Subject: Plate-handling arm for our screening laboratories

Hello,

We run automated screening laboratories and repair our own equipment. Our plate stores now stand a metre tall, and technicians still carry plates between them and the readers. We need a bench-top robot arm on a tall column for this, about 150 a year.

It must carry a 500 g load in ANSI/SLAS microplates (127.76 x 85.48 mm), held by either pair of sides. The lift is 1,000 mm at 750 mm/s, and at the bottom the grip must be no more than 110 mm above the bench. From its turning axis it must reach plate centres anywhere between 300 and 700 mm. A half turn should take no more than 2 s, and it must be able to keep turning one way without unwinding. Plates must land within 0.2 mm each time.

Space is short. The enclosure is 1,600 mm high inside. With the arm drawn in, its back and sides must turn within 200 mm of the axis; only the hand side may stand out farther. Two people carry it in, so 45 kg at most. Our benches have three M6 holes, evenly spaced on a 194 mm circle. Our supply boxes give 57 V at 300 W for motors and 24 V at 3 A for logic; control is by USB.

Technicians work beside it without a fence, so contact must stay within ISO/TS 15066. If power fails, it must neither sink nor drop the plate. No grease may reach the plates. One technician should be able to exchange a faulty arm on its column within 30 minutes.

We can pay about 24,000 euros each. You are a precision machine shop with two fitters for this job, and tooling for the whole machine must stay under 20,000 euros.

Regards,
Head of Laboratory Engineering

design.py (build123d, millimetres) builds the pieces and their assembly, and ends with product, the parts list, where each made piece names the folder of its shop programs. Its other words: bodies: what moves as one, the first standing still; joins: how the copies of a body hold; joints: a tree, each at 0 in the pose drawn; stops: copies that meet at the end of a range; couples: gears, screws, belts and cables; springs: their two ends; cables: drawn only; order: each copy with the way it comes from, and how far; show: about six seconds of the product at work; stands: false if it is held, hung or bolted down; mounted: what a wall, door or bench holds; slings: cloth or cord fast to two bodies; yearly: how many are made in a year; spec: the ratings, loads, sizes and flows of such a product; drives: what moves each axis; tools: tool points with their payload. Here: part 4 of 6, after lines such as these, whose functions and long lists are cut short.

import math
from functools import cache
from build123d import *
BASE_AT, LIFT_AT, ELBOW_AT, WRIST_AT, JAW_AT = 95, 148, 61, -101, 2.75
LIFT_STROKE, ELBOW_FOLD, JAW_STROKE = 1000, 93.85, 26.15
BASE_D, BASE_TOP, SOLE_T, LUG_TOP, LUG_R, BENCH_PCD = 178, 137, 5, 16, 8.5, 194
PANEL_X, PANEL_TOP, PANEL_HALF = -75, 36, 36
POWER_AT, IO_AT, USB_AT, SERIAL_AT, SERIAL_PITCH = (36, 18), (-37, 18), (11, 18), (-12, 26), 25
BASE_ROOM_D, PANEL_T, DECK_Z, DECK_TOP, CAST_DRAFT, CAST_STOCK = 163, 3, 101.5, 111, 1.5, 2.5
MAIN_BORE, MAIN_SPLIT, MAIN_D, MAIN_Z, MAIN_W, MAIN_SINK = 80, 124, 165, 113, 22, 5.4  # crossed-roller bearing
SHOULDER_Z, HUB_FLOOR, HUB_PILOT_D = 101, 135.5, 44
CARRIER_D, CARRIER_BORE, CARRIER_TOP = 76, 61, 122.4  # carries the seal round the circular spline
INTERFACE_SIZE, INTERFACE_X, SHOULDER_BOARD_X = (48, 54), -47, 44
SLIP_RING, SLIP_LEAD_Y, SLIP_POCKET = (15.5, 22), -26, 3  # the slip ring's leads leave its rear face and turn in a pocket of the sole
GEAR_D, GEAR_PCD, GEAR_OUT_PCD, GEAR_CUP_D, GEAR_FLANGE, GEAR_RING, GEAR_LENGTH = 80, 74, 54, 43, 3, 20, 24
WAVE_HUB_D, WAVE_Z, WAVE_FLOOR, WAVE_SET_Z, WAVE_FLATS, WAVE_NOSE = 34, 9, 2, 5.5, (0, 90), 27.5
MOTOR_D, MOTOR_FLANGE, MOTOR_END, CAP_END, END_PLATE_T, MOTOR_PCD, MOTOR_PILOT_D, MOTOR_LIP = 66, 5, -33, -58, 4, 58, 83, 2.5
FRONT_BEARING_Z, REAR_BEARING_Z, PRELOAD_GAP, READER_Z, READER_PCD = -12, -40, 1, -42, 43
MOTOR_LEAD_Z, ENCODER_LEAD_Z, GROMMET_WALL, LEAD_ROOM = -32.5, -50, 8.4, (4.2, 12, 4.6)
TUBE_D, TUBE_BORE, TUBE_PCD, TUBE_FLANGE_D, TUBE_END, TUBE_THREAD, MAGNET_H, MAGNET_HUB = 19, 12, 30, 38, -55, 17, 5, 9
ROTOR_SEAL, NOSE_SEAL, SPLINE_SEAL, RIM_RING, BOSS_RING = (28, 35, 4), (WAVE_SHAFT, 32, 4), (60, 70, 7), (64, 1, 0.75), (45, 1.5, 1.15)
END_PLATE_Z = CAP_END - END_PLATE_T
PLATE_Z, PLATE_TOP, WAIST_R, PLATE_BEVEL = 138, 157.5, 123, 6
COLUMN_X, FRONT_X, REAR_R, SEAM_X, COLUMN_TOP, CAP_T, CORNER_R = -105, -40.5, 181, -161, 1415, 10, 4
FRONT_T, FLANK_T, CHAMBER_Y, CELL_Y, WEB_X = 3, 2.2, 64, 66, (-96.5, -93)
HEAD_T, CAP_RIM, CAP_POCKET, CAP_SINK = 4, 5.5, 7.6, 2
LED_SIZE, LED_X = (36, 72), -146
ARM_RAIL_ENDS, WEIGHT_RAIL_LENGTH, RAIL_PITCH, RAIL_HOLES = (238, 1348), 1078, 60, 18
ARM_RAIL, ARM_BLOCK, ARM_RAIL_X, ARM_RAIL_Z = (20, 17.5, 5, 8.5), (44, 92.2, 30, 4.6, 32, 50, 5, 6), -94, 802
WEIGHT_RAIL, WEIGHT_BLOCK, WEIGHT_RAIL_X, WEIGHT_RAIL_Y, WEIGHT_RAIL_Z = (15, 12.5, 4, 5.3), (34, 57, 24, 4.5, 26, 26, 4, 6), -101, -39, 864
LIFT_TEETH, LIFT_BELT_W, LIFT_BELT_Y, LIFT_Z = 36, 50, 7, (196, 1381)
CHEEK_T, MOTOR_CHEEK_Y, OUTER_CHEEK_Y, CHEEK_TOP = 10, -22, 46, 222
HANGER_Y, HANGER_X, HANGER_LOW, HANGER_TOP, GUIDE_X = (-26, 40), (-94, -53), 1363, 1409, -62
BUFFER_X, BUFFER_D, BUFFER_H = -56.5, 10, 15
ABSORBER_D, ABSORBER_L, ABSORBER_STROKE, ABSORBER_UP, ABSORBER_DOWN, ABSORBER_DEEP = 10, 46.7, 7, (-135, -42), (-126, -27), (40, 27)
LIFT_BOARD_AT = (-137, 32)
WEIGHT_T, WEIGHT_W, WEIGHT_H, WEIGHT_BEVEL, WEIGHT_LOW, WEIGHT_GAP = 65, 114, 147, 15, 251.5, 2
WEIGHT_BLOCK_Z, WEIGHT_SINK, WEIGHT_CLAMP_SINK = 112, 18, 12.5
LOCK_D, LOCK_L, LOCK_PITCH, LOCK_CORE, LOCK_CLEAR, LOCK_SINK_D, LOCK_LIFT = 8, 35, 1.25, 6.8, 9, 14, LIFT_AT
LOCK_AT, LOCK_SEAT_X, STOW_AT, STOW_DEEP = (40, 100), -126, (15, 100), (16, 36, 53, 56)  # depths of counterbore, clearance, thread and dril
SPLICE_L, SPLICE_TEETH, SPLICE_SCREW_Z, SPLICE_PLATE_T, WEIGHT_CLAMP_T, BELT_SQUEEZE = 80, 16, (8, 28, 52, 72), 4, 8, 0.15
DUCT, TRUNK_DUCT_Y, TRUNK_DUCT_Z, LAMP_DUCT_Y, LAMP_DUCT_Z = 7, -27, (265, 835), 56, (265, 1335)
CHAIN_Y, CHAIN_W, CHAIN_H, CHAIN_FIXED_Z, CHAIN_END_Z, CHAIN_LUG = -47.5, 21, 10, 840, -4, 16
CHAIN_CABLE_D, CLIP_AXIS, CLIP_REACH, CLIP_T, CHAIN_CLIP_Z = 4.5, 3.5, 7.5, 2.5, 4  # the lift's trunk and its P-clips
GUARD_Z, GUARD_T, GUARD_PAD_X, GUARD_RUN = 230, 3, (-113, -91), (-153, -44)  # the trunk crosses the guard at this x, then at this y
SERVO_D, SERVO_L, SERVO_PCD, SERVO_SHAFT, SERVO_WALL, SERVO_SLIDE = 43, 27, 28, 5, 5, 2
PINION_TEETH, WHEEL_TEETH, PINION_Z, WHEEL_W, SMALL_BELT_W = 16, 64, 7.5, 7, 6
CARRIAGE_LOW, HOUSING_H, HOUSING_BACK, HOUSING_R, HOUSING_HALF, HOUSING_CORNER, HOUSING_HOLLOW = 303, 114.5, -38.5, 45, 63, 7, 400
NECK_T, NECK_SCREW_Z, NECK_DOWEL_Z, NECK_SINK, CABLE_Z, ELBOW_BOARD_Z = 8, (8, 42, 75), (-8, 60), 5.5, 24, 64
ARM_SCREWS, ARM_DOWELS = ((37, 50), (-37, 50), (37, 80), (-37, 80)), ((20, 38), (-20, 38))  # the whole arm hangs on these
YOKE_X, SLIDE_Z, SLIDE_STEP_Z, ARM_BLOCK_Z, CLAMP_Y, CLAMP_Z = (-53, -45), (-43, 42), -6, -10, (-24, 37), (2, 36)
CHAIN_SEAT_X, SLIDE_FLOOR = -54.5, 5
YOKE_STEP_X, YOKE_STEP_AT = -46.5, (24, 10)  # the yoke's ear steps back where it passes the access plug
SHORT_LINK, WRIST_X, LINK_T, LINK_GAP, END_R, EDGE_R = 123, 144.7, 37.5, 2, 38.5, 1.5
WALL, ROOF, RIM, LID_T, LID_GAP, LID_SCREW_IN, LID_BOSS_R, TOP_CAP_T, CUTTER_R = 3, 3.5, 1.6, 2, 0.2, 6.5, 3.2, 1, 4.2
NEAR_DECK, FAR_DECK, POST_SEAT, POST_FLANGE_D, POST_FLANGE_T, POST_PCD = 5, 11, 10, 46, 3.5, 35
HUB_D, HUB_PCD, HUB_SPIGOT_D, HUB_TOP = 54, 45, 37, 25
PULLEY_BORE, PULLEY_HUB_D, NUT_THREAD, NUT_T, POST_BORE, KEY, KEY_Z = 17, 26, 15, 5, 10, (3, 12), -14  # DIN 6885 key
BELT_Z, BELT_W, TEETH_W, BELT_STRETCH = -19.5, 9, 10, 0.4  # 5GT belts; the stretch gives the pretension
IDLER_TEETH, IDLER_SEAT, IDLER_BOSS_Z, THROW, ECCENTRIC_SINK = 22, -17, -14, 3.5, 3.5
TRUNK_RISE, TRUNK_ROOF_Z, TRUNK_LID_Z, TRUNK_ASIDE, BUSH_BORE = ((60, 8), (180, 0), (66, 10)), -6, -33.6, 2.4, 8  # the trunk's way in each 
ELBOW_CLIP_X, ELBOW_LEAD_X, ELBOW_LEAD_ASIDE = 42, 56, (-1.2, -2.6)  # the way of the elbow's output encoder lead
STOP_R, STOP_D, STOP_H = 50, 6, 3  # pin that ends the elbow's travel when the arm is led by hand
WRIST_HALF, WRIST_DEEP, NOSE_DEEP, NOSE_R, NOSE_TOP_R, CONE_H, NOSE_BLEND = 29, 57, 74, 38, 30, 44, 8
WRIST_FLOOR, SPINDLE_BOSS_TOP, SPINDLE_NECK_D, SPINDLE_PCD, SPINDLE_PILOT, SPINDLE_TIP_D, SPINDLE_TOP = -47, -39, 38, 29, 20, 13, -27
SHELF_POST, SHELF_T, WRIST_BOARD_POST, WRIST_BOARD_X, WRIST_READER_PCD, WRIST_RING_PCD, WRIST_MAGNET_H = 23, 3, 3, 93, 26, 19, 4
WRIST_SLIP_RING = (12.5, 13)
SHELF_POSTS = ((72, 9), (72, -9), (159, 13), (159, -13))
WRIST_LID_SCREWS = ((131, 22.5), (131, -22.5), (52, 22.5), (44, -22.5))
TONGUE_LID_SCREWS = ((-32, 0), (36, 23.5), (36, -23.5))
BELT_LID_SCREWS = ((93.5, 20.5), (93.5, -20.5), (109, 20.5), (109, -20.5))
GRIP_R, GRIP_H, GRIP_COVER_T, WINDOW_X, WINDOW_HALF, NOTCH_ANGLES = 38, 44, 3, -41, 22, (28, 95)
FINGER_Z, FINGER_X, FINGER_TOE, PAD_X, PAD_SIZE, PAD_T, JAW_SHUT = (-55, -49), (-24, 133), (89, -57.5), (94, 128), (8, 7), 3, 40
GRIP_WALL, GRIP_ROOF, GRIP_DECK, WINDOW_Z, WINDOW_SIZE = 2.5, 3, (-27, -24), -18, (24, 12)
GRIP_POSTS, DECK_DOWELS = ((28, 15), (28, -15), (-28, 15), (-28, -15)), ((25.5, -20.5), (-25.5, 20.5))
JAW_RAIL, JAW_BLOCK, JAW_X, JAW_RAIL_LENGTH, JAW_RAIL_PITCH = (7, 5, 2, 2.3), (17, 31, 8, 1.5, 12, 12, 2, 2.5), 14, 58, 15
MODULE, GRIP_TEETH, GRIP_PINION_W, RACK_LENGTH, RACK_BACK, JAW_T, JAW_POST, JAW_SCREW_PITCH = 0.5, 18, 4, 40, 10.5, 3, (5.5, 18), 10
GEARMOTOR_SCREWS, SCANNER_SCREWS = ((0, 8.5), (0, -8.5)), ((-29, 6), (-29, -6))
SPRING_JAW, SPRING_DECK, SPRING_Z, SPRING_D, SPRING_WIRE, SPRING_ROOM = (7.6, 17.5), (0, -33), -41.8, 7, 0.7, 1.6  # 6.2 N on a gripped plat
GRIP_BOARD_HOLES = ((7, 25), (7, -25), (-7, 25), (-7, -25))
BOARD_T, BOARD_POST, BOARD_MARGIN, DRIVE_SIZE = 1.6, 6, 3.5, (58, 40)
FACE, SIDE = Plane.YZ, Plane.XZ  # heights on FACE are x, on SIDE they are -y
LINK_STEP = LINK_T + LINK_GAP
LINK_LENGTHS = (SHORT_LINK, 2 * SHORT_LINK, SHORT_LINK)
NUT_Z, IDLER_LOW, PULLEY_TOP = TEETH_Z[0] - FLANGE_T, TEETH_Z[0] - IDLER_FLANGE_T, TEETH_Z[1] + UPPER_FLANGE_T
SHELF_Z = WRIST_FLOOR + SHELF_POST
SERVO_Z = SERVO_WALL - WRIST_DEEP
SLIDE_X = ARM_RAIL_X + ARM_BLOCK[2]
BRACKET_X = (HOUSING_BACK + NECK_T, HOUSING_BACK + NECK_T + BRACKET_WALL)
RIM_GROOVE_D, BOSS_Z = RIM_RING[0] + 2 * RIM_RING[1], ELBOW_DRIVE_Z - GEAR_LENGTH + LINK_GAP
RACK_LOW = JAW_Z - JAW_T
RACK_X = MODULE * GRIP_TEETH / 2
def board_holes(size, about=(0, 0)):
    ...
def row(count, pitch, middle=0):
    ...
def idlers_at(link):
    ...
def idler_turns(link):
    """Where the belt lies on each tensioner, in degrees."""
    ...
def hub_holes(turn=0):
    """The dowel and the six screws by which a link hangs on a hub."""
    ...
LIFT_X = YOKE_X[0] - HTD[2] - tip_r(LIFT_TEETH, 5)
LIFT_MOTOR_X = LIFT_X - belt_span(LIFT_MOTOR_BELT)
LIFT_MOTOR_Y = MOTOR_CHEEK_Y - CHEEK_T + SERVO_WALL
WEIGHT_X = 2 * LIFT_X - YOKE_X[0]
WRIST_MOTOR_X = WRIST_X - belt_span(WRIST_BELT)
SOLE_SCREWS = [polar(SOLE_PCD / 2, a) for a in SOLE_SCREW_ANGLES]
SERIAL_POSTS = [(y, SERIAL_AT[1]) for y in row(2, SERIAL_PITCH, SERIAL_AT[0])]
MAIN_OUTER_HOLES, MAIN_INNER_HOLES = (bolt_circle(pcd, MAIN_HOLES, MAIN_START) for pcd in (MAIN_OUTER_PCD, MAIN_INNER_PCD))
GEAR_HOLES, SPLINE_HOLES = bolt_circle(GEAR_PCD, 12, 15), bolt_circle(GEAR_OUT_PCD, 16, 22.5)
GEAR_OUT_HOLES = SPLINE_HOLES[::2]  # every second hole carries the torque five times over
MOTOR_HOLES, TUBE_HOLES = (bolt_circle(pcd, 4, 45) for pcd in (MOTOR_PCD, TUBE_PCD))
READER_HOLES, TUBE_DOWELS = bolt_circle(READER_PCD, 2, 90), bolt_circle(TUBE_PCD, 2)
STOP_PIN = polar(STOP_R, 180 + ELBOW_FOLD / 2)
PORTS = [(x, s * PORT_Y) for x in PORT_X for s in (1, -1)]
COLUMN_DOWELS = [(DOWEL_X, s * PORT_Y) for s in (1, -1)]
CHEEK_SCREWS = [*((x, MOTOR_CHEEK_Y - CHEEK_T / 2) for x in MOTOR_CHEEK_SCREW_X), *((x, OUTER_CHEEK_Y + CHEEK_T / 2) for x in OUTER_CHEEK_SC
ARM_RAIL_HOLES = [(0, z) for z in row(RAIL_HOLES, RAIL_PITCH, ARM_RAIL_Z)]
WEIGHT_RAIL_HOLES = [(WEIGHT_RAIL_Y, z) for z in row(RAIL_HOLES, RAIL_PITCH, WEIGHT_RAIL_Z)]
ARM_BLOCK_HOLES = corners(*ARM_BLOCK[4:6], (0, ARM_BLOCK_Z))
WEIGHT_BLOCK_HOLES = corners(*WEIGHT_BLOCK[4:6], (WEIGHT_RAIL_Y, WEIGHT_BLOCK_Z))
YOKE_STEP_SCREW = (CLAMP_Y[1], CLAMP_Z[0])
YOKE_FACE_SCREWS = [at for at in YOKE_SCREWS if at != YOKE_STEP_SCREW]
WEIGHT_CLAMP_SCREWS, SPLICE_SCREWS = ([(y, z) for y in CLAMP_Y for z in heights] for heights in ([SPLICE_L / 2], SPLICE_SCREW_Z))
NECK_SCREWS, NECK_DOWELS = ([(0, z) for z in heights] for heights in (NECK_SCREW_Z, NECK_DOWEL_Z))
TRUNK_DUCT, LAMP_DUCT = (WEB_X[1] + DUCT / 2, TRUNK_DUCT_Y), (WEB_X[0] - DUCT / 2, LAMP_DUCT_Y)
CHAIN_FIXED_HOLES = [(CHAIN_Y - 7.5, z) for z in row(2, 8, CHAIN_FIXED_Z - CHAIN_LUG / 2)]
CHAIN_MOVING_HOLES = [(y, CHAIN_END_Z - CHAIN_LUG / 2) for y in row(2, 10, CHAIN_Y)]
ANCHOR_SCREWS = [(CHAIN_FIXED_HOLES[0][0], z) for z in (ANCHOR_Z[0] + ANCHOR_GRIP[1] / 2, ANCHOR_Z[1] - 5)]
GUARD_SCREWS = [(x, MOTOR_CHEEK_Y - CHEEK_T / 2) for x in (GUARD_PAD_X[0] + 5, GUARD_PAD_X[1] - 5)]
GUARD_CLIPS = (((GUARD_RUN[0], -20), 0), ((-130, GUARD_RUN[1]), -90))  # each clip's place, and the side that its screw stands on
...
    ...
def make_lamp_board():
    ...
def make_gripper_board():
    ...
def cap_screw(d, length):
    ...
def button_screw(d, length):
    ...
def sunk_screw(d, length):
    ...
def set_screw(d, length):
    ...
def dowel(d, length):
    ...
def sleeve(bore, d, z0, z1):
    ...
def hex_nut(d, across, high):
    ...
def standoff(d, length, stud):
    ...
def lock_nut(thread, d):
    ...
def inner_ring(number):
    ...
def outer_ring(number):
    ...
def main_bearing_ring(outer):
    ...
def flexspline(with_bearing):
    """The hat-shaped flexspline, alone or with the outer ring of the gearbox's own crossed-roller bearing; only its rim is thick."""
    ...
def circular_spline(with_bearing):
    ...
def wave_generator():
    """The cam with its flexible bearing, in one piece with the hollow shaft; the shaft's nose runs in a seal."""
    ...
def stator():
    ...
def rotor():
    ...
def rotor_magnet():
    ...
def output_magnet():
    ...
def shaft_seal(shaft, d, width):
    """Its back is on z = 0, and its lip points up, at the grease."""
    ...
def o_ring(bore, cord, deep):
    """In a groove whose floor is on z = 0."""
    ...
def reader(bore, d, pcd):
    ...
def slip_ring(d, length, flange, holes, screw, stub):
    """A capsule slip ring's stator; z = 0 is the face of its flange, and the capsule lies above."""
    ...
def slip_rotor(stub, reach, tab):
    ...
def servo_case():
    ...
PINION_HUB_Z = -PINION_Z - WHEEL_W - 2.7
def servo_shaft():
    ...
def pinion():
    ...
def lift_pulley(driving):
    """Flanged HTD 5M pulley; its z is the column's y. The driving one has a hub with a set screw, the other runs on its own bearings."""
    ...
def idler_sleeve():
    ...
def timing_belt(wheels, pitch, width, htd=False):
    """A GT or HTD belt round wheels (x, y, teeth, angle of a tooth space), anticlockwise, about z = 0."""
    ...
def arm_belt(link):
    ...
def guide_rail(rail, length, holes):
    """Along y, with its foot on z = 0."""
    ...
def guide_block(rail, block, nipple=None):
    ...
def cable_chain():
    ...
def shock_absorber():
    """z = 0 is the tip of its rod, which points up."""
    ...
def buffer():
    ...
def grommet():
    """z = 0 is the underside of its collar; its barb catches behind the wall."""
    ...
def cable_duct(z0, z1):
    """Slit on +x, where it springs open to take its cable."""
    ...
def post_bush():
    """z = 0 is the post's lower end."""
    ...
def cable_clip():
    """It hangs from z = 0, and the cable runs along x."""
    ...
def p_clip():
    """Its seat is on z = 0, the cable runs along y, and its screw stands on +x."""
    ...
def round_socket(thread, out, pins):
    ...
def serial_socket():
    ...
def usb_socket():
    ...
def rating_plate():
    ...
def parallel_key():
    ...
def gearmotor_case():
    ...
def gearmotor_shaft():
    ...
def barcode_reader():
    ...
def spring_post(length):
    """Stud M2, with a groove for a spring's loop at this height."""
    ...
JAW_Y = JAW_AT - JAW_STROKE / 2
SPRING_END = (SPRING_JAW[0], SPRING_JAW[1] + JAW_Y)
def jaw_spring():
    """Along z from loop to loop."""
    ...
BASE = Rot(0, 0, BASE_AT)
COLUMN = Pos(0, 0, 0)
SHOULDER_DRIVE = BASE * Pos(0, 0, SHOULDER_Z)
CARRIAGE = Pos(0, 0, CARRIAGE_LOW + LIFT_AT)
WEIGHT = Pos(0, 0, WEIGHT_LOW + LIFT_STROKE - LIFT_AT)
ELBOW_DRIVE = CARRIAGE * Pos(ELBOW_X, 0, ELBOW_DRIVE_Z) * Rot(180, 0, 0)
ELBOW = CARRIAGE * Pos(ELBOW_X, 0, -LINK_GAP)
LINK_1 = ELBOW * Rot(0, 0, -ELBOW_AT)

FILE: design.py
PIVOT_2 = LINK_1 * Pos(LINK_LENGTHS[0], 0, -LINK_STEP)
LINK_2 = PIVOT_2 * Rot(0, 0, 2 * ELBOW_AT)
PIVOT_3 = LINK_2 * Pos(LINK_LENGTHS[1], 0, -LINK_STEP)
LINK_3 = PIVOT_3 * Rot(0, 0, -2 * ELBOW_AT)
PIVOT_4 = LINK_3 * Pos(LINK_LENGTHS[2], 0, -LINK_STEP)
TONGUE = PIVOT_4 * Rot(0, 0, ELBOW_AT)
LINK_4 = TONGUE * Pos(0, 0, LINK_STEP)
HUB_2, HUB_3, HUB_4 = (link * Rot(0, 0, turn) for link, turn in zip((LINK_2, LINK_3, TONGUE), HUB_TURNS))
IDLERS = [link * Pos(*at) for k, link in enumerate((LINK_1, LINK_2, LINK_3)) for at in idlers_at(k)]
IDLER_WHEELS = [at * Rot(0, 0, turn) for at, turn in zip(IDLERS, (turn for k in range(3) for turn in idler_turns(k)))]
WRIST = LINK_4 * Pos(WRIST_X, 0)
SPINDLE = WRIST * Rot(0, 0, WRIST_AT)
WRIST_MOTOR = LINK_4 * Pos(WRIST_MOTOR_X, 0, SERVO_Z)
GRIPPER = SPINDLE * Pos(0, 0, GRIPPER_Z)
FAR_SIDE = GRIPPER * Rot(0, 0, 180)
LEFT_JAW, RIGHT_JAW = GRIPPER * Pos(0, JAW_Y), FAR_SIDE * Pos(0, JAW_Y)
RIGHT_FINGER = GRIPPER * Pos(0, -JAW_Y)
ALONG_Y, OVER = Rot(-90, 0, 0), Rot(180, 0, 0)
LIFT_SHAFT, LIFT_AXLE = (Pos(LIFT_X, 0, z) * ALONG_Y for z in LIFT_Z)
LIFT_MOTOR = Pos(LIFT_MOTOR_X, LIFT_MOTOR_Y, LIFT_Z[0]) * ALONG_Y
UPRIGHT = Rot(0, 0, -90)  # turns a lift shaft's flats to the top
PANEL = BASE * FACE.offset(PANEL_X).location
FACING_BACK = FACE.location * Rot(0, 180, 0)
SHOULDER_BOARD = BASE * Pos(SHOULDER_BOARD_X, 0, SOLE_T + BOARD_POST) * Rot(0, 0, 90)
INTERFACE_BOARD = BASE * Pos(INTERFACE_X, 0, SOLE_T + BOARD_POST)
LIFT_BOARD = Pos(*LIFT_BOARD_AT, PLATE_TOP + BOARD_POST) * Rot(0, 0, -90)
LAMP_BOARD = Pos(LED_X, 0, COLUMN_TOP - 0.5 - BOARD_T)
ELBOW_BOARD = CARRIAGE * FACE.location * Pos(0, ELBOW_BOARD_Z, BRACKET_X[1] + BOARD_POST) * Rot(0, 0, 180)
WRIST_BOARD = LINK_4 * Pos(WRIST_BOARD_X, 0, SHELF_Z + SHELF_T + WRIST_BOARD_POST)
GRIP_BOARD = GRIPPER * Pos(0, 0, GRIP_DECK[1] + BOARD_POST)
SHOULDER_RING = SHOULDER_DRIVE * Pos(0, 0, END_PLATE_Z) * OVER
WRIST_RING = WRIST * Pos(0, 0, SHELF_Z + SHELF_T)
SPRING = Plane((*SPRING_DECK, SPRING_Z), x_dir=(SPRING_END[1] - SPRING_DECK[1], SPRING_DECK[0] - SPRING_END[0], 0),
               z_dir=(SPRING_END[0] - SPRING_DECK[0], SPRING_END[1] - SPRING_DECK[1], 0)).location
PINION_TURN = Rot(0, 0, math.degrees(JAW_Y / RACK_X) % (360 / GRIP_TEETH))  # puts a tooth into a gap of the left rack

PADS = [SIDE.location * Pos(x, PAD_Z, -face) for x, face in zip(PAD_X, PAD_FACES)]
FAR_PADS = [SIDE.location * Pos(x, PAD_Z, face) * OVER for x, face in zip(PAD_X, PAD_FACES)]
ABSORBERS = [Pos(*ABSORBER_UP, COLUMN_TOP - WEIGHT_LOW - LIFT_STROKE), Pos(*ABSORBER_DOWN, CHEEK_TOP - WEIGHT_LOW) * OVER]
P_CLIPS = [*(Pos(*at, GUARD_Z + GUARD_T) * Rot(0, 0, side) for at, side in GUARD_CLIPS), CARRIAGE * FACE.location * Pos(CHAIN_Y, CHAIN_CLIP_Z, CHAIN_SEAT_X)]
ARM_RAIL_MIDDLE = sum(ARM_RAIL_ENDS) / 2


def above(frame, points, z, on=Plane.XY):
    """Places with their z along the plane's normal: screws that go in from that side."""
    return [frame * on.location * Pos(*p, z) for p in points]


def below(frame, points, z, on=Plane.XY):
    return [place * OVER for place in above(frame, points, z, on)]


def spot(frame, x=0, y=0, z=0):
    return [round(v, 3) for v in (frame * Pos(x, y, z)).position]


def heading(frame, x, y, z):
    return [round(a - b, 3) for a, b in zip(spot(frame, x, y, z), spot(frame))]


def roof_run(link):
    """Where the trunk reaches a link's roof, and where it enters the way to the far post."""
    return TRUNK_RISE[link], (LINK_LENGTHS[link] - 30, 0)


def clip_place(link):
    (x, y), end = roof_run(link)
    return Pos(x, y, -ROOF) * Rot(0, 0, math.degrees(math.atan2(end[1] - y, end[0] - x))) * Pos(14, 0)


def radial(frame, radius, z):
    """A set screw's place, with its top at this radius on the frame's +x."""
    return frame * FACE.location * Pos(0, z, radius)


if __name__ == "__main__":
    motor_housing = make_motor_housing()
    motor_cap = make_motor_cap()
    motor_end_plate = make_motor_end_plate()
    idler_hanger = make_idler_hanger()
    pivot_hub = make_pivot_hub()
    idler = make_idler()
    rotor_shaft = make_rotor_shaft()
    pivot_post = make_pivot_post()
    bearing_spacer = make_bearing_spacer()
    eccentric = make_eccentric()
    jaw = make_jaw()
    finger_pad = make_finger_pad()
    drive_board = make_drive_board()
    assembly = Compound(children=[
        BASE * make_base_housing(),  # Base housing-1
        BASE * main_bearing_ring(True),  # Main bearing outer ring-1
        COLUMN * main_bearing_ring(False),  # Main bearing inner ring-1
        *[at * cap_screw(5, 25) for at in above(BASE, MAIN_OUTER_HOLES, MAIN_Z + MAIN_W - MAIN_SINK)],  # Cap screw M5x25
        BASE * make_seal_carrier(),  # Seal carrier-1
        BASE * Pos(0, 0, CARRIER_TOP) * OVER * shaft_seal(*SPLINE_SEAL),  # Spline seal-1
        SHOULDER_DRIVE * Pos(0, 0, GEAR_FLANGE) * o_ring(*RIM_RING),  # Rim O-ring-1
        SHOULDER_DRIVE * motor_housing,  # Motor housing-1
        SHOULDER_DRIVE * Pos(0, 0, -RIM_RING[2] - ROTOR_SEAL[2]) * shaft_seal(*ROTOR_SEAL),  # Rotor seal-1
        SHOULDER_DRIVE * Pos(0, 0, -RIM_RING[2]) * o_ring(*RIM_RING),  # Rim O-ring-2
        SHOULDER_DRIVE * Pos(0, 0, FRONT_BEARING_Z) * outer_ring(6805),  # Bearing 6805 outer ring-1
        SHOULDER_DRIVE * Pos(0, 0, FRONT_BEARING_Z) * inner_ring(6805),  # Bearing 6805 inner ring-1
        SHOULDER_DRIVE * rotor_shaft,  # Rotor shaft-1
        SHOULDER_DRIVE * rotor(),  # Rotor-1
        SHOULDER_DRIVE * stator(),  # Stator-1
        SHOULDER_DRIVE * Pos(0, 0, REAR_BEARING_Z) * outer_ring(6805),  # Bearing 6805 outer ring-2
        SHOULDER_DRIVE * Pos(0, 0, REAR_BEARING_Z) * inner_ring(6805),  # Bearing 6805 inner ring-2
        SHOULDER_DRIVE * Pos(0, 0, REAR_BEARING_Z - PRELOAD_GAP) * sleeve(32, 36.6, 0, PRELOAD_GAP),  # Wave spring-1
        SHOULDER_DRIVE * motor_cap,  # Motor cap-1
        SHOULDER_DRIVE * Pos(-MOTOR_D / 2, 0, ENCODER_LEAD_Z) * FACING_BACK * grommet(),  # Motor grommet-1
        SHOULDER_DRIVE * Pos(-MOTOR_D / 2, 0, MOTOR_END) * FACING_BACK * grommet(),  # Motor grommet-3
        SHOULDER_DRIVE * Pos(0, 0, READER_Z) * OVER * reader(30, 48, READER_PCD),  # Encoder reader-1
        *[at * cap_screw(2, 6) for at in below(SHOULDER_DRIVE, READER_HOLES, READER_Z - 2.5)],  # Cap screw M2x6
        SHOULDER_DRIVE * rotor_magnet(),  # Rotor magnet ring-1
        SHOULDER_DRIVE * flexspline(False),  # Shoulder flexspline-1
        Pos(0, 0, SHOULDER_Z) * circular_spline(False),  # Shoulder circular spline-1
        SHOULDER_DRIVE * wave_generator(),  # Shoulder wave generator-1
        *[radial(SHOULDER_DRIVE * Rot(0, 0, angle), WAVE_HUB_D / 2, WAVE_SET_Z) * set_screw(3, 5) for angle in WAVE_FLATS],  # Set screw M3x5
        *[at * cap_screw(3, 14) for at in below(SHOULDER_DRIVE, GEAR_HOLES, -MOTOR_FLANGE)],  # Cap screw M3x14
        COLUMN * make_shoulder_hub(),  # Shoulder hub-1
        Pos(0, 0, SHOULDER_Z + GEAR_LENGTH + NOSE_SEAL[2]) * OVER * shaft_seal(*NOSE_SEAL),  # Nose seal-1
        *[at * cap_screw(3, 16) for at in above(COLUMN, GEAR_OUT_HOLES, PLATE_Z - 4)],  # Cap screw M3x16
        COLUMN * make_centre_tube(),  # Centre tube-1
        *[at * button_screw(3, 6) for at in above(COLUMN, TUBE_HOLES, HUB_FLOOR + 2.5)],  # Button screw M3x6
        Pos(0, 0, SHOULDER_Z + TUBE_END) * output_magnet(),  # Output magnet ring-1
        SHOULDER_DRIVE * motor_end_plate,  # Motor end plate-1
        SHOULDER_DRIVE * Pos(0, 0, CAP_END + 1) * reader(30, 48, READER_PCD),  # Encoder reader-2
        *[at * cap_screw(2, 6) for at in above(SHOULDER_DRIVE, READER_HOLES, CAP_END + 3.5)],  # Cap screw M2x6
        *[at * cap_screw(3, 35) for at in below(SHOULDER_DRIVE, MOTOR_HOLES, END_PLATE_Z)],  # Cap screw M3x35
        SHOULDER_RING * slip_ring(*SLIP_RING, TUBE_FLANGE_D, TUBE_HOLES, 3, 7.8),  # Shoulder slip ring-1
        SHOULDER_RING * Rot(0, 0, BASE_AT) * slip_rotor(7.8, 10, 15),  # Shoulder slip rotor-1
        *[at * button_screw(3, 6) for at in above(SHOULDER_RING, TUBE_HOLES, 2)],  # Button screw M3x6
        COLUMN * make_turning_plate(),  # Turning plate-1
        *[at * dowel(5, 20) for at in above(COLUMN, COLUMN_DOWELS, PLATE_TOP - 12)],  # Dowel 5x20
        COLUMN * make_motor_cheek(),  # Motor cheek-1
        Pos(BUFFER_X, MOTOR_CHEEK_Y - CHEEK_T / 2, CARRIAGE_LOW + SLIDE_Z[0] - BUFFER_H) * buffer(),  # Buffer-1
        LIFT_MOTOR * servo_case(),  # Servo case-1
        LIFT_MOTOR * UPRIGHT * servo_shaft(),  # Servo shaft-1
        LIFT_MOTOR * UPRIGHT * pinion(),  # Belt pinion-1
        radial(LIFT_MOTOR * UPRIGHT, 7, PINION_HUB_Z) * set_screw(3, 5),  # Set screw M3x5-3
        *[at * button_screw(3, 8) for at in below(LIFT_MOTOR, SERVO_SCREWS, -SERVO_WALL)],  # Button screw M3x8
        LIFT_SHAFT * Pos(0, 0, MOTOR_CHEEK_Y - 6) * outer_ring(6901),  # Bearing 6901 outer ring-1
        LIFT_SHAFT * Pos(0, 0, MOTOR_CHEEK_Y - 6) * inner_ring(6901),  # Bearing 6901 inner ring-1
        LIFT_SHAFT * UPRIGHT * make_lift_shaft(),  # Lift shaft-1
        LIFT_SHAFT * UPRIGHT * lift_pulley(True),  # Lift pulley-1
        radial(LIFT_SHAFT * UPRIGHT, 13.2, LIFT_SET_Y[1]) * set_screw(4, 8),  # Set screw M4x8-1
        LIFT_SHAFT * Pos(0, 0, OUTER_CHEEK_Y) * outer_ring(6901),  # Bearing 6901 outer ring-2
        LIFT_SHAFT * Pos(0, 0, OUTER_CHEEK_Y) * inner_ring(6901),  # Bearing 6901 inner ring-2
        COLUMN * make_outer_cheek(),  # Outer cheek-1
        LIFT_SHAFT * UPRIGHT * make_lift_wheel(),  # Lift wheel-1
        radial(LIFT_SHAFT * UPRIGHT, 13.2, LIFT_SET_Y[0]) * set_screw(4, 8),  # Set screw M4x8-2
        LIFT_SHAFT * Pos(0, 0, LIFT_WHEEL_Y - WHEEL_W / 2) * timing_belt([(0, 0, WHEEL_TEETH, -90), (LIFT_MOTOR_X - LIFT_X, 0, PINION_TEETH, -90)], 3, SMALL_BELT_W),  # Lift motor belt-1
        COLUMN * make_belt_guard(),  # Belt guard-1
        *[at * button_screw(3, 8) for at in above(COLUMN, GUARD_SCREWS, GUARD_Z + GUARD_T)],  # Button screw M3x8
        *[at * p_clip() for at in P_CLIPS],  # P-clip
        *[at * Pos(CLIP_REACH, 0, CLIP_T) * button_screw(3, 6) for at in P_CLIPS[:2]],  # Button screw M3x6
        *[at * cap_screw(4, 20) for at in below(COLUMN, CHEEK_SCREWS, PLATE_Z + 9.5)],  # Cap screw M4x20
        *[at * standoff(2.5, 6, 4) for at in above(LIFT_BOARD, board_holes(DRIVE_SIZE), -BOARD_POST)],  # Standoff M2.5x6
        LIFT_BOARD * drive_board,  # Drive board-1
        *[at * button_screw(2.5, 6) for at in above(LIFT_BOARD, board_holes(DRIVE_SIZE), BOARD_T)],  # Button screw M2.5x6
        *[at * cap_screw(5, 30) for at in below(COLUMN, MAIN_INNER_HOLES, MAIN_Z + MAIN_SINK)],  # Cap screw M5x30
        PANEL * Pos(*POWER_AT) * OVER * round_socket(16, 16, 8),  # Power socket-1
        PANEL * Pos(*IO_AT) * OVER * round_socket(12, 11, 12),  # Signal socket-1
        PANEL * Pos(*SERIAL_AT, PANEL_T) * Rot(0, 180, 0) * serial_socket(),  # Serial socket-1
        *[at * standoff(3, 4, 7) for at in below(PANEL, SERIAL_POSTS, 0)],  # Standoff M3x4
        BASE * make_sole(),  # Sole-1
        *[at * standoff(2.5, 6, 4) for at in above(INTERFACE_BOARD, board_holes(INTERFACE_SIZE), -BOARD_POST)],  # Standoff M2.5x6
        INTERFACE_BOARD * make_interface_board(),  # Interface board-1
        *[at * button_screw(2.5, 6) for at in above(INTERFACE_BOARD, board_holes(INTERFACE_SIZE), BOARD_T)],  # Button screw M2.5x6
        BASE * Pos(PANEL_X + PANEL_T + 0.3, USB_AT[0], SOLE_T + BOARD_POST + BOARD_T) * usb_socket(),  # USB socket-1
        *[at * standoff(2.5, 6, 4) for at in above(SHOULDER_BOARD, board_holes(DRIVE_SIZE), -BOARD_POST)],  # Standoff M2.5x6
        SHOULDER_BOARD * drive_board,  # Drive board-2
        *[at * button_screw(2.5, 6) for at in above(SHOULDER_BOARD, board_holes(DRIVE_SIZE), BOARD_T)],  # Button screw M2.5x6
        *[at * sunk_screw(3, 12) for at in below(BASE, SOLE_SCREWS, 0)],  # Countersunk screw M3x12
        BASE * rating_plate(),  # Rating plate-1
        *[at * button_screw(6, LUG_TOP) for at in above(BASE, BENCH_HOLES, LUG_TOP)],  # Bench bolt
        COLUMN * make_column(),  # Column-1
        FACE.location * Pos(0, ARM_RAIL_MIDDLE, ARM_RAIL_X) * guide_rail(ARM_RAIL, ARM_RAIL_ENDS[1] - ARM_RAIL_ENDS[0], [z - ARM_RAIL_MIDDLE for _, z in ARM_RAIL_HOLES]),  # Arm rail-1
        *[at * cap_screw(5, 16) for at in above(COLUMN, ARM_RAIL_HOLES, ARM_RAIL_X + ARM_RAIL[1] - ARM_RAIL[3], FACE)],  # Cap screw M5x16
        Pos(WEIGHT_RAIL_X, WEIGHT_RAIL_Y, WEIGHT_RAIL_Z) * FACING_BACK * guide_rail(WEIGHT_RAIL, WEIGHT_RAIL_LENGTH, row(RAIL_HOLES, RAIL_PITCH)),  # Weight rail-1
        *[at * cap_screw(4, 14) for at in below(COLUMN, WEIGHT_RAIL_HOLES, WEIGHT_RAIL_X - WEIGHT_RAIL[1] + WEIGHT_RAIL[3], FACE)],  # Cap screw M4x14
        Pos(*TRUNK_DUCT) * cable_duct(*TRUNK_DUCT_Z),  # Trunk duct-1
        Pos(*LAMP_DUCT) * Rot(0, 0, 180) * cable_duct(*LAMP_DUCT_Z),  # Lamp duct-1
        *[at * cap_screw(6, 30) for at in below(COLUMN, PORTS, PLATE_Z + 7.5)],  # Cap screw M6x30
        CARRIAGE * FACE.location * Pos(0, ARM_BLOCK_Z, ARM_RAIL_X) * guide_block(ARM_RAIL, ARM_BLOCK, "side"),  # Arm block-1
        CARRIAGE * make_slide_plate(),  # Slide plate-1
        *[at * button_screw(5, 10) for at in above(CARRIAGE, ARM_BLOCK_HOLES, SLIDE_X + SLIDE_FLOOR, FACE)],  # Button screw M5x10
        CARRIAGE * make_yoke(),  # Yoke-1
        *[at * sunk_screw(5, 16) for at in above(CARRIAGE, YOKE_FACE_SCREWS, YOKE_X[1], FACE) + above(CARRIAGE, [YOKE_STEP_SCREW], YOKE_STEP_X, FACE)],  # Countersunk screw M5x16
        COLUMN * cable_chain(),  # Cable chain-1
        *[at * button_screw(3, 8) for at in above(CARRIAGE, CHAIN_MOVING_HOLES, CHAIN_SEAT_X + 1.5, FACE)],  # Button screw M3x8
        P_CLIPS[2] * Pos(CLIP_REACH, 0, CLIP_T) * button_screw(3, 8),  # Button screw M3x8-7
        COLUMN * make_cable_anchor(),  # Cable anchor-1
        *[at * button_screw(3, 10) for at in below(COLUMN, [*CHAIN_FIXED_HOLES, *ANCHOR_SCREWS], WEB_X[0], FACE)],  # Button screw M3x10
        WEIGHT * make_counterweight(),  # Counterweight-1
        WEIGHT * Pos(WEIGHT_RAIL_X, WEIGHT_RAIL_Y, WEIGHT_BLOCK_Z) * FACING_BACK * guide_block(WEIGHT_RAIL, WEIGHT_BLOCK, "end"),  # Weight block-1
        *[at * cap_screw(4, 40) for at in below(WEIGHT, WEIGHT_BLOCK_HOLES, WEIGHT_BACK + WEIGHT_SINK, FACE)],  # Cap screw M4x40
        WEIGHT * make_weight_clamp(),  # Weight clamp-1
        WEIGHT * make_splice_plate(),  # Splice plate-1
        *[at * sunk_screw(4, 12) for at in below(WEIGHT, SPLICE_SCREWS, WEIGHT_X - SPLICE_PLATE_T, FACE)],  # Countersunk screw M4x12
        *[at * cap_screw(5, 60) for at in below(WEIGHT, WEIGHT_CLAMP_SCREWS, WEIGHT_BACK + WEIGHT_CLAMP_SINK, FACE)],  # Cap screw M5x60
        *[at * cap_screw(LOCK_D, LOCK_L) for at in below(WEIGHT, [STOW_AT], WEIGHT_BACK + STOW_DEEP[0], FACE)],  # Lift lock screw
        *[WEIGHT * at * shock_absorber() for at in ABSORBERS],  # Shock absorber
        *[at * hex_nut(ABSORBER_D, 14, 4) for at in [*above(WEIGHT, [ABSORBER_UP], WEIGHT_H), *below(WEIGHT, [ABSORBER_DOWN], 0)]],  # Absorber nut
        COLUMN * make_head_plate(),  # Head plate-1
        *[at * sleeve(2.7, 6, 0, 0.5) for at in above(LAMP_BOARD, board_holes(LED_SIZE), BOARD_T)],  # Nylon washer
        LAMP_BOARD * make_lamp_board(),  # Lamp board-1
        *[at * button_screw(2.5, 6) for at in below(LAMP_BOARD, board_holes(LED_SIZE), 0)],  # Button screw M2.5x6
        *[at * button_screw(5, 25) for at in above(COLUMN, [(LIFT_X, y) for y in HANGER_Y], COLUMN_TOP + HEAD_T)],  # Button screw M5x25
        *[at * hex_nut(5, 8, 2.5) for at in below(COLUMN, [(LIFT_X, y) for y in HANGER_Y], COLUMN_TOP)],  # Thin nut M5
        LIFT_AXLE * Rot(0, 0, 90) * make_idler_axle(),  # Idler axle-1
        LIFT_AXLE * UPRIGHT * lift_pulley(False),  # Upper pulley-1
        LIFT_AXLE * idler_sleeve(),  # Upper pulley sleeve-1
        Pos(0, HANGER_Y[0]) * idler_hanger,  # Idler hanger-1
        Pos(0, HANGER_Y[1]) * idler_hanger,  # Idler hanger-2
        *[at * set_screw(4, 12) for at in below(COLUMN, [(LIFT_X, y) for y in HANGER_Y], LIFT_Z[1] - 17.2)],  # Set screw M4x12
        *[at * dowel(4, 20) for at in above(COLUMN, [(GUIDE_X, y) for y in HANGER_Y], HANGER_TOP - 9)],  # Dowel 4x20
        *[at * button_screw(6, 20) for at in above(COLUMN, PORTS, COLUMN_TOP + HEAD_T)],  # Button screw M6x20
        Pos(LIFT_X, LIFT_BELT_Y) * ALONG_Y * timing_belt([(0, -z, LIFT_TEETH, -90) for z in LIFT_Z], 5, LIFT_BELT_W, htd=True),  # Lift belt-1
        *[at * dowel(4, 14) for at in above(CARRIAGE, NECK_DOWELS, YOKE_X[0], FACE)],  # Dowel 4x14
        CARRIAGE * make_neck(),  # Neck-1
        *[at * cap_screw(5, 16) for at in above(CARRIAGE, NECK_SCREWS, BRACKET_X[0] - NECK_SINK, FACE)],  # Cap screw M5x16
        *[at * dowel(4, 14) for at in above(CARRIAGE, ARM_DOWELS, HOUSING_BACK, FACE)],  # Dowel 4x14
        CARRIAGE * make_elbow_bracket(),  # Elbow bracket-1
        *[at * cap_screw(5, 16) for at in above(CARRIAGE, ARM_SCREWS, BRACKET_X[1], FACE)],  # Cap screw M5x16
        *[at * standoff(2.5, 6, 4) for at in above(ELBOW_BOARD, board_holes(DRIVE_SIZE), -BOARD_POST)],  # Standoff M2.5x6
        ELBOW_BOARD * drive_board,  # Drive board-3
        *[at * button_screw(2.5, 6) for at in above(ELBOW_BOARD, board_holes(DRIVE_SIZE), BOARD_T)],  # Button screw M2.5x6
        ELBOW_DRIVE * motor_housing,  # Motor housing-2
        ELBOW_DRIVE * Pos(0, 0, -RIM_RING[2] - ROTOR_SEAL[2]) * shaft_seal(*ROTOR_SEAL),  # Rotor seal-2
        ELBOW_DRIVE * Pos(0, 0, -RIM_RING[2]) * o_ring(*RIM_RING),  # Rim O-ring-3
        ELBOW_DRIVE * Pos(0, 0, FRONT_BEARING_Z) * outer_ring(6805),  # Bearing 6805 outer ring-3
        ELBOW_DRIVE * Pos(0, 0, FRONT_BEARING_Z) * inner_ring(6805),  # Bearing 6805 inner ring-3
        ELBOW_DRIVE * rotor_shaft,  # Rotor shaft-2
        ELBOW_DRIVE * rotor(),  # Rotor-2
        ELBOW_DRIVE * stator(),  # Stator-2
        ELBOW_DRIVE * Pos(0, 0, REAR_BEARING_Z) * outer_ring(6805),  # Bearing 6805 outer ring-4
        ELBOW_DRIVE * Pos(0, 0, REAR_BEARING_Z) * inner_ring(6805),  # Bearing 6805 inner ring-4
        ELBOW_DRIVE * Pos(0, 0, REAR_BEARING_Z - PRELOAD_GAP) * sleeve(32, 36.6, 0, PRELOAD_GAP),  # Wave spring-2
        ELBOW_DRIVE * motor_cap,  # Motor cap-2
        ELBOW_DRIVE * Pos(-MOTOR_D / 2, 0, ENCODER_LEAD_Z) * FACING_BACK * grommet(),  # Motor grommet-2
        ELBOW_DRIVE * Pos(-MOTOR_D / 2, 0, MOTOR_END) * FACING_BACK * grommet(),  # Motor grommet-4
        ELBOW_DRIVE * Pos(0, 0, READER_Z) * OVER * reader(30, 48, READER_PCD),  # Encoder reader-3
        *[at * cap_screw(2, 6) for at in below(ELBOW_DRIVE, READER_HOLES, READER_Z - 2.5)],  # Cap screw M2x6
        ELBOW_DRIVE * rotor_magnet(),  # Rotor magnet ring-2
        ELBOW_DRIVE * motor_end_plate,  # Motor end plate-2
        *[at * dowel(4, 8) for at in below(ELBOW_DRIVE, TUBE_DOWELS, CAP_END)],  # Dowel 4x8
        *[at * cap_screw(3, 35) for at in below(ELBOW_DRIVE, MOTOR_HOLES, END_PLATE_Z)],  # Cap screw M3x35
        ELBOW_DRIVE * flexspline(True),  # Elbow flexspline-1
        ELBOW_DRIVE * Rot(0, 0, ELBOW_AT) * circular_spline(True),  # Elbow circular spline-1
        ELBOW_DRIVE * wave_generator(),  # Elbow wave generator-1
        *[radial(ELBOW_DRIVE * Rot(0, 0, angle), WAVE_HUB_D / 2, WAVE_SET_Z) * set_screw(3, 5) for angle in WAVE_FLATS],  # Set screw M3x5
        *[at * cap_screw(3, 30) for at in below(ELBOW_DRIVE, GEAR_HOLES, -MOTOR_FLANGE)],  # Cap screw M3x30
        ELBOW * make_elbow_post(),  # Elbow post-1
        *[at * cap_screw(3, 8) for at in above(ELBOW, TUBE_HOLES, ELBOW_POST_Z + 4)],  # Cap screw M3x8
        LINK_1 * make_first_link(),  # First link-1
        LINK_1 * Pos(*STOP_PIN, LINK_GAP + STOP_H - 12) * dowel(6, 12),  # Dowel 6x12-1
        LINK_1 * Pos(0, 0, BOSS_Z + 1.5 - NOSE_SEAL[2]) * shaft_seal(*NOSE_SEAL),  # Nose seal-2
        LINK_1 * Pos(0, 0, BOSS_Z - BOSS_RING[2]) * o_ring(*BOSS_RING),  # Boss O-ring-1
        *[at * cap_screw(3, 20) for at in below(LINK_1, GEAR_OUT_HOLES, -NEAR_DECK)],  # Cap screw M3x20
        ELBOW * Pos(0, 0, -NEAR_DECK) * outer_ring(6803),  # Bearing 6803 outer ring-1
        ELBOW * Pos(0, 0, -NEAR_DECK) * inner_ring(6803),  # Bearing 6803 inner ring-1
        LINK_1 * Pos(0, 0, -NEAR_DECK) * OVER * reader(30, 48, READER_PCD),  # Encoder reader-4
        *[at * cap_screw(2, 6) for at in below(LINK_1, READER_HOLES, -NEAR_DECK - 2.5)],  # Cap screw M2x6
        ELBOW * parallel_key(),  # Key-1
        ELBOW * make_elbow_pulley(),  # Elbow pulley-1
        ELBOW * Pos(0, 0, PULLEY_TOP) * sleeve(PULLEY_HUB_D + 0.04, 37, 0, MAGNET_H),  # Elbow magnet ring-1
        ELBOW * make_elbow_flange(),  # Elbow flange-1
        ELBOW * Pos(0, 0, NUT_Z - NUT_T) * lock_nut(NUT_THREAD, 25),  # Lock nut M15-1
        PIVOT_2 * pivot_post,  # Pivot post-1

        *[at * sunk_screw(3, 8) for at in below(PIVOT_2, POST_HOLES, LINK_STEP - POST_SEAT - POST_FLANGE_T)],  # Countersunk screw M3x8
        HUB_2 * pivot_hub,  # Pivot hub-1
        PIVOT_2 * Pos(0, 0, HUB_TOP - 7) * outer_ring(6804),  # Bearing 6804 outer ring-1
        PIVOT_2 * Pos(0, 0, HUB_TOP - 7) * inner_ring(6804),  # Bearing 6804 inner ring-1
        PIVOT_2 * bearing_spacer,  # Bearing spacer-1
        PIVOT_2 * Pos(0, 0, -NEAR_DECK) * outer_ring(6804),  # Bearing 6804 outer ring-2
        PIVOT_2 * Pos(0, 0, -NEAR_DECK) * inner_ring(6804),  # Bearing 6804 inner ring-2
        LINK_1 * Pos(0, 0, BELT_Z) * arm_belt(0),  # First belt-1
        LINK_1 * make_first_lid(),  # First lid-1
        *[at * sunk_screw(2.5, 6) for at in below(LINK_1, lid_screws(0), -LINK_T)],  # Countersunk screw M2.5x6
        LINK_2 * make_second_link(),  # Second link-1
        *[at * button_screw(4, 12) for at in below(HUB_2, hub_holes()[1], -NEAR_DECK)],  # Button screw M4x12
        PIVOT_2 * parallel_key(),  # Key-2
        PIVOT_2 * make_second_pulley(),  # Second pulley-1
        PIVOT_2 * make_second_flange(),  # Second flange-1
        PIVOT_2 * Pos(0, 0, NUT_Z - NUT_T) * lock_nut(NUT_THREAD, 25),  # Lock nut M15-2
        PIVOT_3 * pivot_post,  # Pivot post-2
        *[at * sunk_screw(3, 8) for at in below(PIVOT_3, POST_HOLES, LINK_STEP - POST_SEAT - POST_FLANGE_T)],  # Countersunk screw M3x8
        HUB_3 * pivot_hub,  # Pivot hub-2
        PIVOT_3 * Pos(0, 0, HUB_TOP - 7) * outer_ring(6804),  # Bearing 6804 outer ring-3
        PIVOT_3 * Pos(0, 0, HUB_TOP - 7) * inner_ring(6804),  # Bearing 6804 inner ring-3
        PIVOT_3 * bearing_spacer,  # Bearing spacer-2
        PIVOT_3 * Pos(0, 0, -NEAR_DECK) * outer_ring(6804),  # Bearing 6804 outer ring-4
        PIVOT_3 * Pos(0, 0, -NEAR_DECK) * inner_ring(6804),  # Bearing 6804 inner ring-4
        LINK_2 * Pos(0, 0, BELT_Z) * arm_belt(1),  # Second belt-1
        LINK_2 * make_second_lid(),  # Second lid-1
        *[at * sunk_screw(2.5, 6) for at in below(LINK_2, lid_screws(1), -LINK_T)],  # Countersunk screw M2.5x6
        LINK_2 * make_second_link_cap(),  # Second link cap-1
        LINK_3 * make_third_link(),  # Third link-1
        *[at * button_screw(4, 12) for at in below(HUB_3, hub_holes()[1], -NEAR_DECK)],  # Button screw M4x12
        PIVOT_3 * parallel_key(),  # Key-3
        PIVOT_3 * make_third_pulley(),  # Third pulley-1
        PIVOT_3 * make_third_flange(),  # Third flange-1
        PIVOT_3 * Pos(0, 0, NUT_Z - NUT_T) * lock_nut(NUT_THREAD, 25),  # Lock nut M15-3
        PIVOT_4 * make_last_post(),  # Last post-1
        *[at * sunk_screw(3, 8) for at in below(PIVOT_4, POST_HOLES, LINK_STEP - POST_SEAT - POST_FLANGE_T)],  # Countersunk screw M3x8
        HUB_4 * make_last_hub(),  # Last hub-1
        PIVOT_4 * Pos(0, 0, HUB_TOP - 7) * outer_ring(6804),  # Bearing 6804 outer ring-5
        PIVOT_4 * Pos(0, 0, HUB_TOP - 7) * inner_ring(6804),  # Bearing 6804 inner ring-5
        PIVOT_4 * bearing_spacer,  # Bearing spacer-3
        PIVOT_4 * Pos(0, 0, -NEAR_DECK) * outer_ring(6804),  # Bearing 6804 outer ring-6
        PIVOT_4 * Pos(0, 0, -NEAR_DECK) * inner_ring(6804),  # Bearing 6804 inner ring-6
        LINK_3 * Pos(0, 0, BELT_Z) * arm_belt(2),  # Third belt-1
        LINK_3 * make_third_lid(),  # Third lid-1
        *[at * sunk_screw(2.5, 6) for at in below(LINK_3, lid_screws(2), -LINK_T)],  # Countersunk screw M2.5x6
        LINK_3 * make_third_link_cap(),  # Third link cap-1
        *[at * idler for at in IDLER_WHEELS],  # Idler
        *[at * Pos(0, 0, IDLER_SEAT - 5) * outer_ring(6802) for at in IDLERS],  # Bearing 6802 outer ring
        *[at * Pos(0, 0, IDLER_SEAT - 5) * inner_ring(6802) for at in IDLERS],  # Bearing 6802 inner ring
        *[at * eccentric for at in IDLERS],  # Eccentric
        *[at * Pos(THROW, 0, ECCENTRIC_Z + ECCENTRIC_SINK) * OVER * cap_screw(4, 20) for at in IDLERS],  # Cap screw M4x20
        *[at * Pos(*hub_holes()[0][0], 0.5 - NEAR_DECK) * dowel(4, 10) for at in (HUB_2, HUB_3, HUB_4)],  # Dowel 4x10
        *[at * Pos(0, 0, NUT_Z - NUT_T) * post_bush() for at in (ELBOW, PIVOT_2, PIVOT_3)],  # Post bush
        PIVOT_4 * Pos(0, 0, -NEAR_DECK - NUT_T) * post_bush(),  # Post bush-4
        *[at * cable_clip() for at in [link * clip_place(k) for k, link in enumerate((LINK_1, LINK_2, LINK_3))]],  # Cable clip
        LINK_1 * Pos(ELBOW_CLIP_X, 0, -ROOF) * cable_clip(),  # Cable clip-4
        LINK_4 * make_wrist_link(),  # Wrist link-1
        *[at * button_screw(4, 12) for at in below(HUB_4, hub_holes()[1], -NEAR_DECK)],  # Button screw M4x12
        PIVOT_4 * Pos(0, 0, -NEAR_DECK) * OVER * lock_nut(20, 30),  # Lock nut M20-1
        WRIST * Pos(0, 0, -WRIST_DEEP) * outer_ring(6803),  # Bearing 6803 outer ring-2
        WRIST * Pos(0, 0, -WRIST_DEEP) * inner_ring(6803),  # Bearing 6803 inner ring-2
        WRIST * Pos(0, 0, SPINDLE_BOSS_TOP - 5) * outer_ring(6803),  # Bearing 6803 outer ring-3
        WRIST * Pos(0, 0, SPINDLE_BOSS_TOP - 5) * inner_ring(6803),  # Bearing 6803 inner ring-3
        WRIST_MOTOR * servo_case(),  # Servo case-2
        WRIST_MOTOR * servo_shaft(),  # Servo shaft-2
        WRIST_MOTOR * pinion(),  # Belt pinion-2
        radial(WRIST_MOTOR, 7, PINION_HUB_Z) * set_screw(3, 5),  # Set screw M3x5-6
        *[at * button_screw(3, 8) for at in below(WRIST_MOTOR, SERVO_SCREWS, -SERVO_WALL)],  # Button screw M3x8
        SPINDLE * make_wrist_spindle(),  # Wrist spindle-1
        SPINDLE * make_spindle_spacer(),  # Spindle spacer-1
        GRIPPER * Pos(*SPINDLE_DOWEL[0], -GRIP_ROOF) * dowel(3, 8),  # Dowel 3x8-1
        SPINDLE * Pos(0, 0, SPINDLE_BOSS_TOP) * lock_nut(NUT_THREAD, 25),  # Lock nut M15-4
        SPINDLE * Pos(0, 0, SPINDLE_TOP) * sleeve(SPINDLE_TIP_D + 0.04, 20, -WRIST_MAGNET_H, 0),  # Wrist magnet ring-1
        WRIST * Pos(0, 0, SERVO_Z - PINION_Z - WHEEL_W / 2) * timing_belt([(0, 0, WHEEL_TEETH, WRIST_AT), (WRIST_MOTOR_X - WRIST_X, 0, PINION_TEETH, 0)], 3, SMALL_BELT_W),  # Wrist belt-1
        *[at * standoff(3, SHELF_POST, 5) for at in above(LINK_4, SHELF_POSTS, WRIST_FLOOR)],  # Standoff M3x23
        LINK_4 * make_wrist_shelf(),  # Wrist shelf-1
        WRIST_RING * slip_ring(*WRIST_SLIP_RING, 24, WRIST_RING_HOLES, 2, 5),  # Wrist slip ring-1
        WRIST_RING * Rot(0, 0, WRIST_AT) * slip_rotor(5, 8.7, 12),  # Wrist slip rotor-1
        *[at * cap_screw(2, 4) for at in above(WRIST_RING, WRIST_RING_HOLES, 2)],  # Cap screw M2x4
        WRIST * Pos(0, 0, SHELF_Z) * OVER * reader(14, 31, WRIST_READER_PCD),  # Wrist encoder reader-1
        *[at * cap_screw(2, 5) for at in below(WRIST, WRIST_READER_HOLES, SHELF_Z - 2.5)],  # Cap screw M2x5
        *[at * sunk_screw(3, 8) for at in above(LINK_4, SHELF_POSTS, SHELF_Z + SHELF_T)],  # Countersunk screw M3x8
        *[at * sleeve(2.7, 5, -WRIST_BOARD_POST, 0) for at in above(WRIST_BOARD, board_holes(DRIVE_SIZE), 0)],  # Board spacer
        WRIST_BOARD * drive_board,  # Drive board-4
        *[at * button_screw(2.5, 8) for at in above(WRIST_BOARD, board_holes(DRIVE_SIZE), BOARD_T)],  # Button screw M2.5x8
        LINK_4 * make_wrist_lid(),  # Wrist lid-1
        *[at * sunk_screw(2.5, 6) for at in above(LINK_4, WRIST_LID_SCREWS, 0)],  # Countersunk screw M2.5x6
        LINK_4 * make_tongue_lid(),  # Tongue lid-1
        *[at * sunk_screw(2.5, 6) for at in below(LINK_4, TONGUE_LID_SCREWS, -WRIST_DEEP)],  # Countersunk screw M2.5x6
        LINK_4 * make_belt_lid(),  # Belt lid-1
        *[at * sunk_screw(2.5, 6) for at in below(LINK_4, BELT_LID_SCREWS, -NOSE_DEEP)],  # Countersunk screw M2.5x6
        GRIPPER * make_gripper_housing(),  # Gripper housing-1
        *[at * button_screw(3, 8) for at in below(GRIPPER, SPINDLE_HOLES, -GRIP_ROOF)],  # Button screw M3x8
        GRIPPER * make_reader_window(),  # Reader window-1
        *[at * dowel(2, 6) for at in above(GRIPPER, DECK_DOWELS, GRIP_DECK[0])],  # Dowel 2x6
        GRIPPER * make_gripper_deck(),  # Gripper deck-1
        GRIPPER * Pos(0, 0, GRIP_DECK[1]) * gearmotor_case(),  # Gearmotor case-1
        GRIPPER * Pos(0, 0, GRIP_DECK[1]) * PINION_TURN * gearmotor_shaft(),  # Gearmotor shaft-1
        GRIPPER * barcode_reader(),  # Barcode reader-1
        *[at * sunk_screw(2, 6) for at in below(GRIPPER, [*GEARMOTOR_SCREWS, *SCANNER_SCREWS], GRIP_DECK[0])],  # Countersunk screw M2x6
        *[at * standoff(2.5, 6, 4) for at in above(GRIP_BOARD, GRIP_BOARD_HOLES, -BOARD_POST)],  # Standoff M2.5x6
        GRIP_BOARD * make_gripper_board(),  # Gripper board-1
        *[at * button_screw(2.5, 6) for at in above(GRIP_BOARD, GRIP_BOARD_HOLES, BOARD_T)],  # Button screw M2.5x6
        *[at * guide_rail(JAW_RAIL, JAW_RAIL_LENGTH, row(4, JAW_RAIL_PITCH)) for at in below(GRIPPER, [(JAW_X, 0), (-JAW_X, 0)], GRIP_DECK[0])],  # Jaw rail
        *[at * cap_screw(2, 5) for at in below(GRIPPER, JAW_RAIL_HOLES, GRIP_DECK[0] - JAW_RAIL[1] + JAW_RAIL[3])],  # Cap screw M2x5
        LEFT_JAW * Pos(JAW_X, 0, GRIP_DECK[0]) * OVER * guide_block(JAW_RAIL, JAW_BLOCK),  # Jaw block-1
        LEFT_JAW * jaw,  # Jaw-1
        *[at * sunk_screw(2, 5) for at in below(LEFT_JAW, JAW_BLOCK_HOLES, RACK_LOW)],  # Countersunk screw M2x5
        LEFT_JAW * Pos(*SPRING_JAW, RACK_LOW) * OVER * spring_post(RACK_LOW - SPRING_Z),  # Short spring post-1
        RIGHT_JAW * Pos(JAW_X, 0, GRIP_DECK[0]) * OVER * guide_block(JAW_RAIL, JAW_BLOCK),  # Jaw block-2
        RIGHT_JAW * jaw,  # Jaw-2
        *[at * sunk_screw(2, 5) for at in below(RIGHT_JAW, JAW_BLOCK_HOLES, RACK_LOW)],  # Countersunk screw M2x5
        RIGHT_JAW * Pos(*SPRING_JAW, RACK_LOW) * OVER * spring_post(RACK_LOW - SPRING_Z),  # Short spring post-2
        GRIPPER * PINION_TURN * make_gripper_pinion(),  # Gripper pinion-1
        *[at * spring_post(GRIP_DECK[0] - SPRING_Z) for at in [side * Pos(*SPRING_DECK, GRIP_DECK[0]) * OVER for side in (GRIPPER, FAR_SIDE)]],  # Long spring post
        *[at * jaw_spring() for at in [side * SPRING for side in (GRIPPER, FAR_SIDE)]],  # Jaw spring
        *[at * standoff(2.5, GRIP_H + GRIP_DECK[0], 8) for at in below(GRIPPER, GRIP_POSTS, GRIP_DECK[0])],  # Standoff M2.5x17
        GRIPPER * make_gripper_cover(),  # Gripper cover-1
        *[at * sunk_screw(2.5, 8) for at in below(GRIPPER, GRIP_POSTS, GRIP_UNDER)],  # Countersunk screw M2.5x8
        LEFT_JAW * make_left_finger(),  # Left finger-1
        *[at * sunk_screw(3, 10) for at in below(LEFT_JAW, FINGER_SCREWS, FINGER_Z[0])],  # Countersunk screw M3x10
        *[LEFT_JAW * at * finger_pad for at in PADS],  # Finger pad
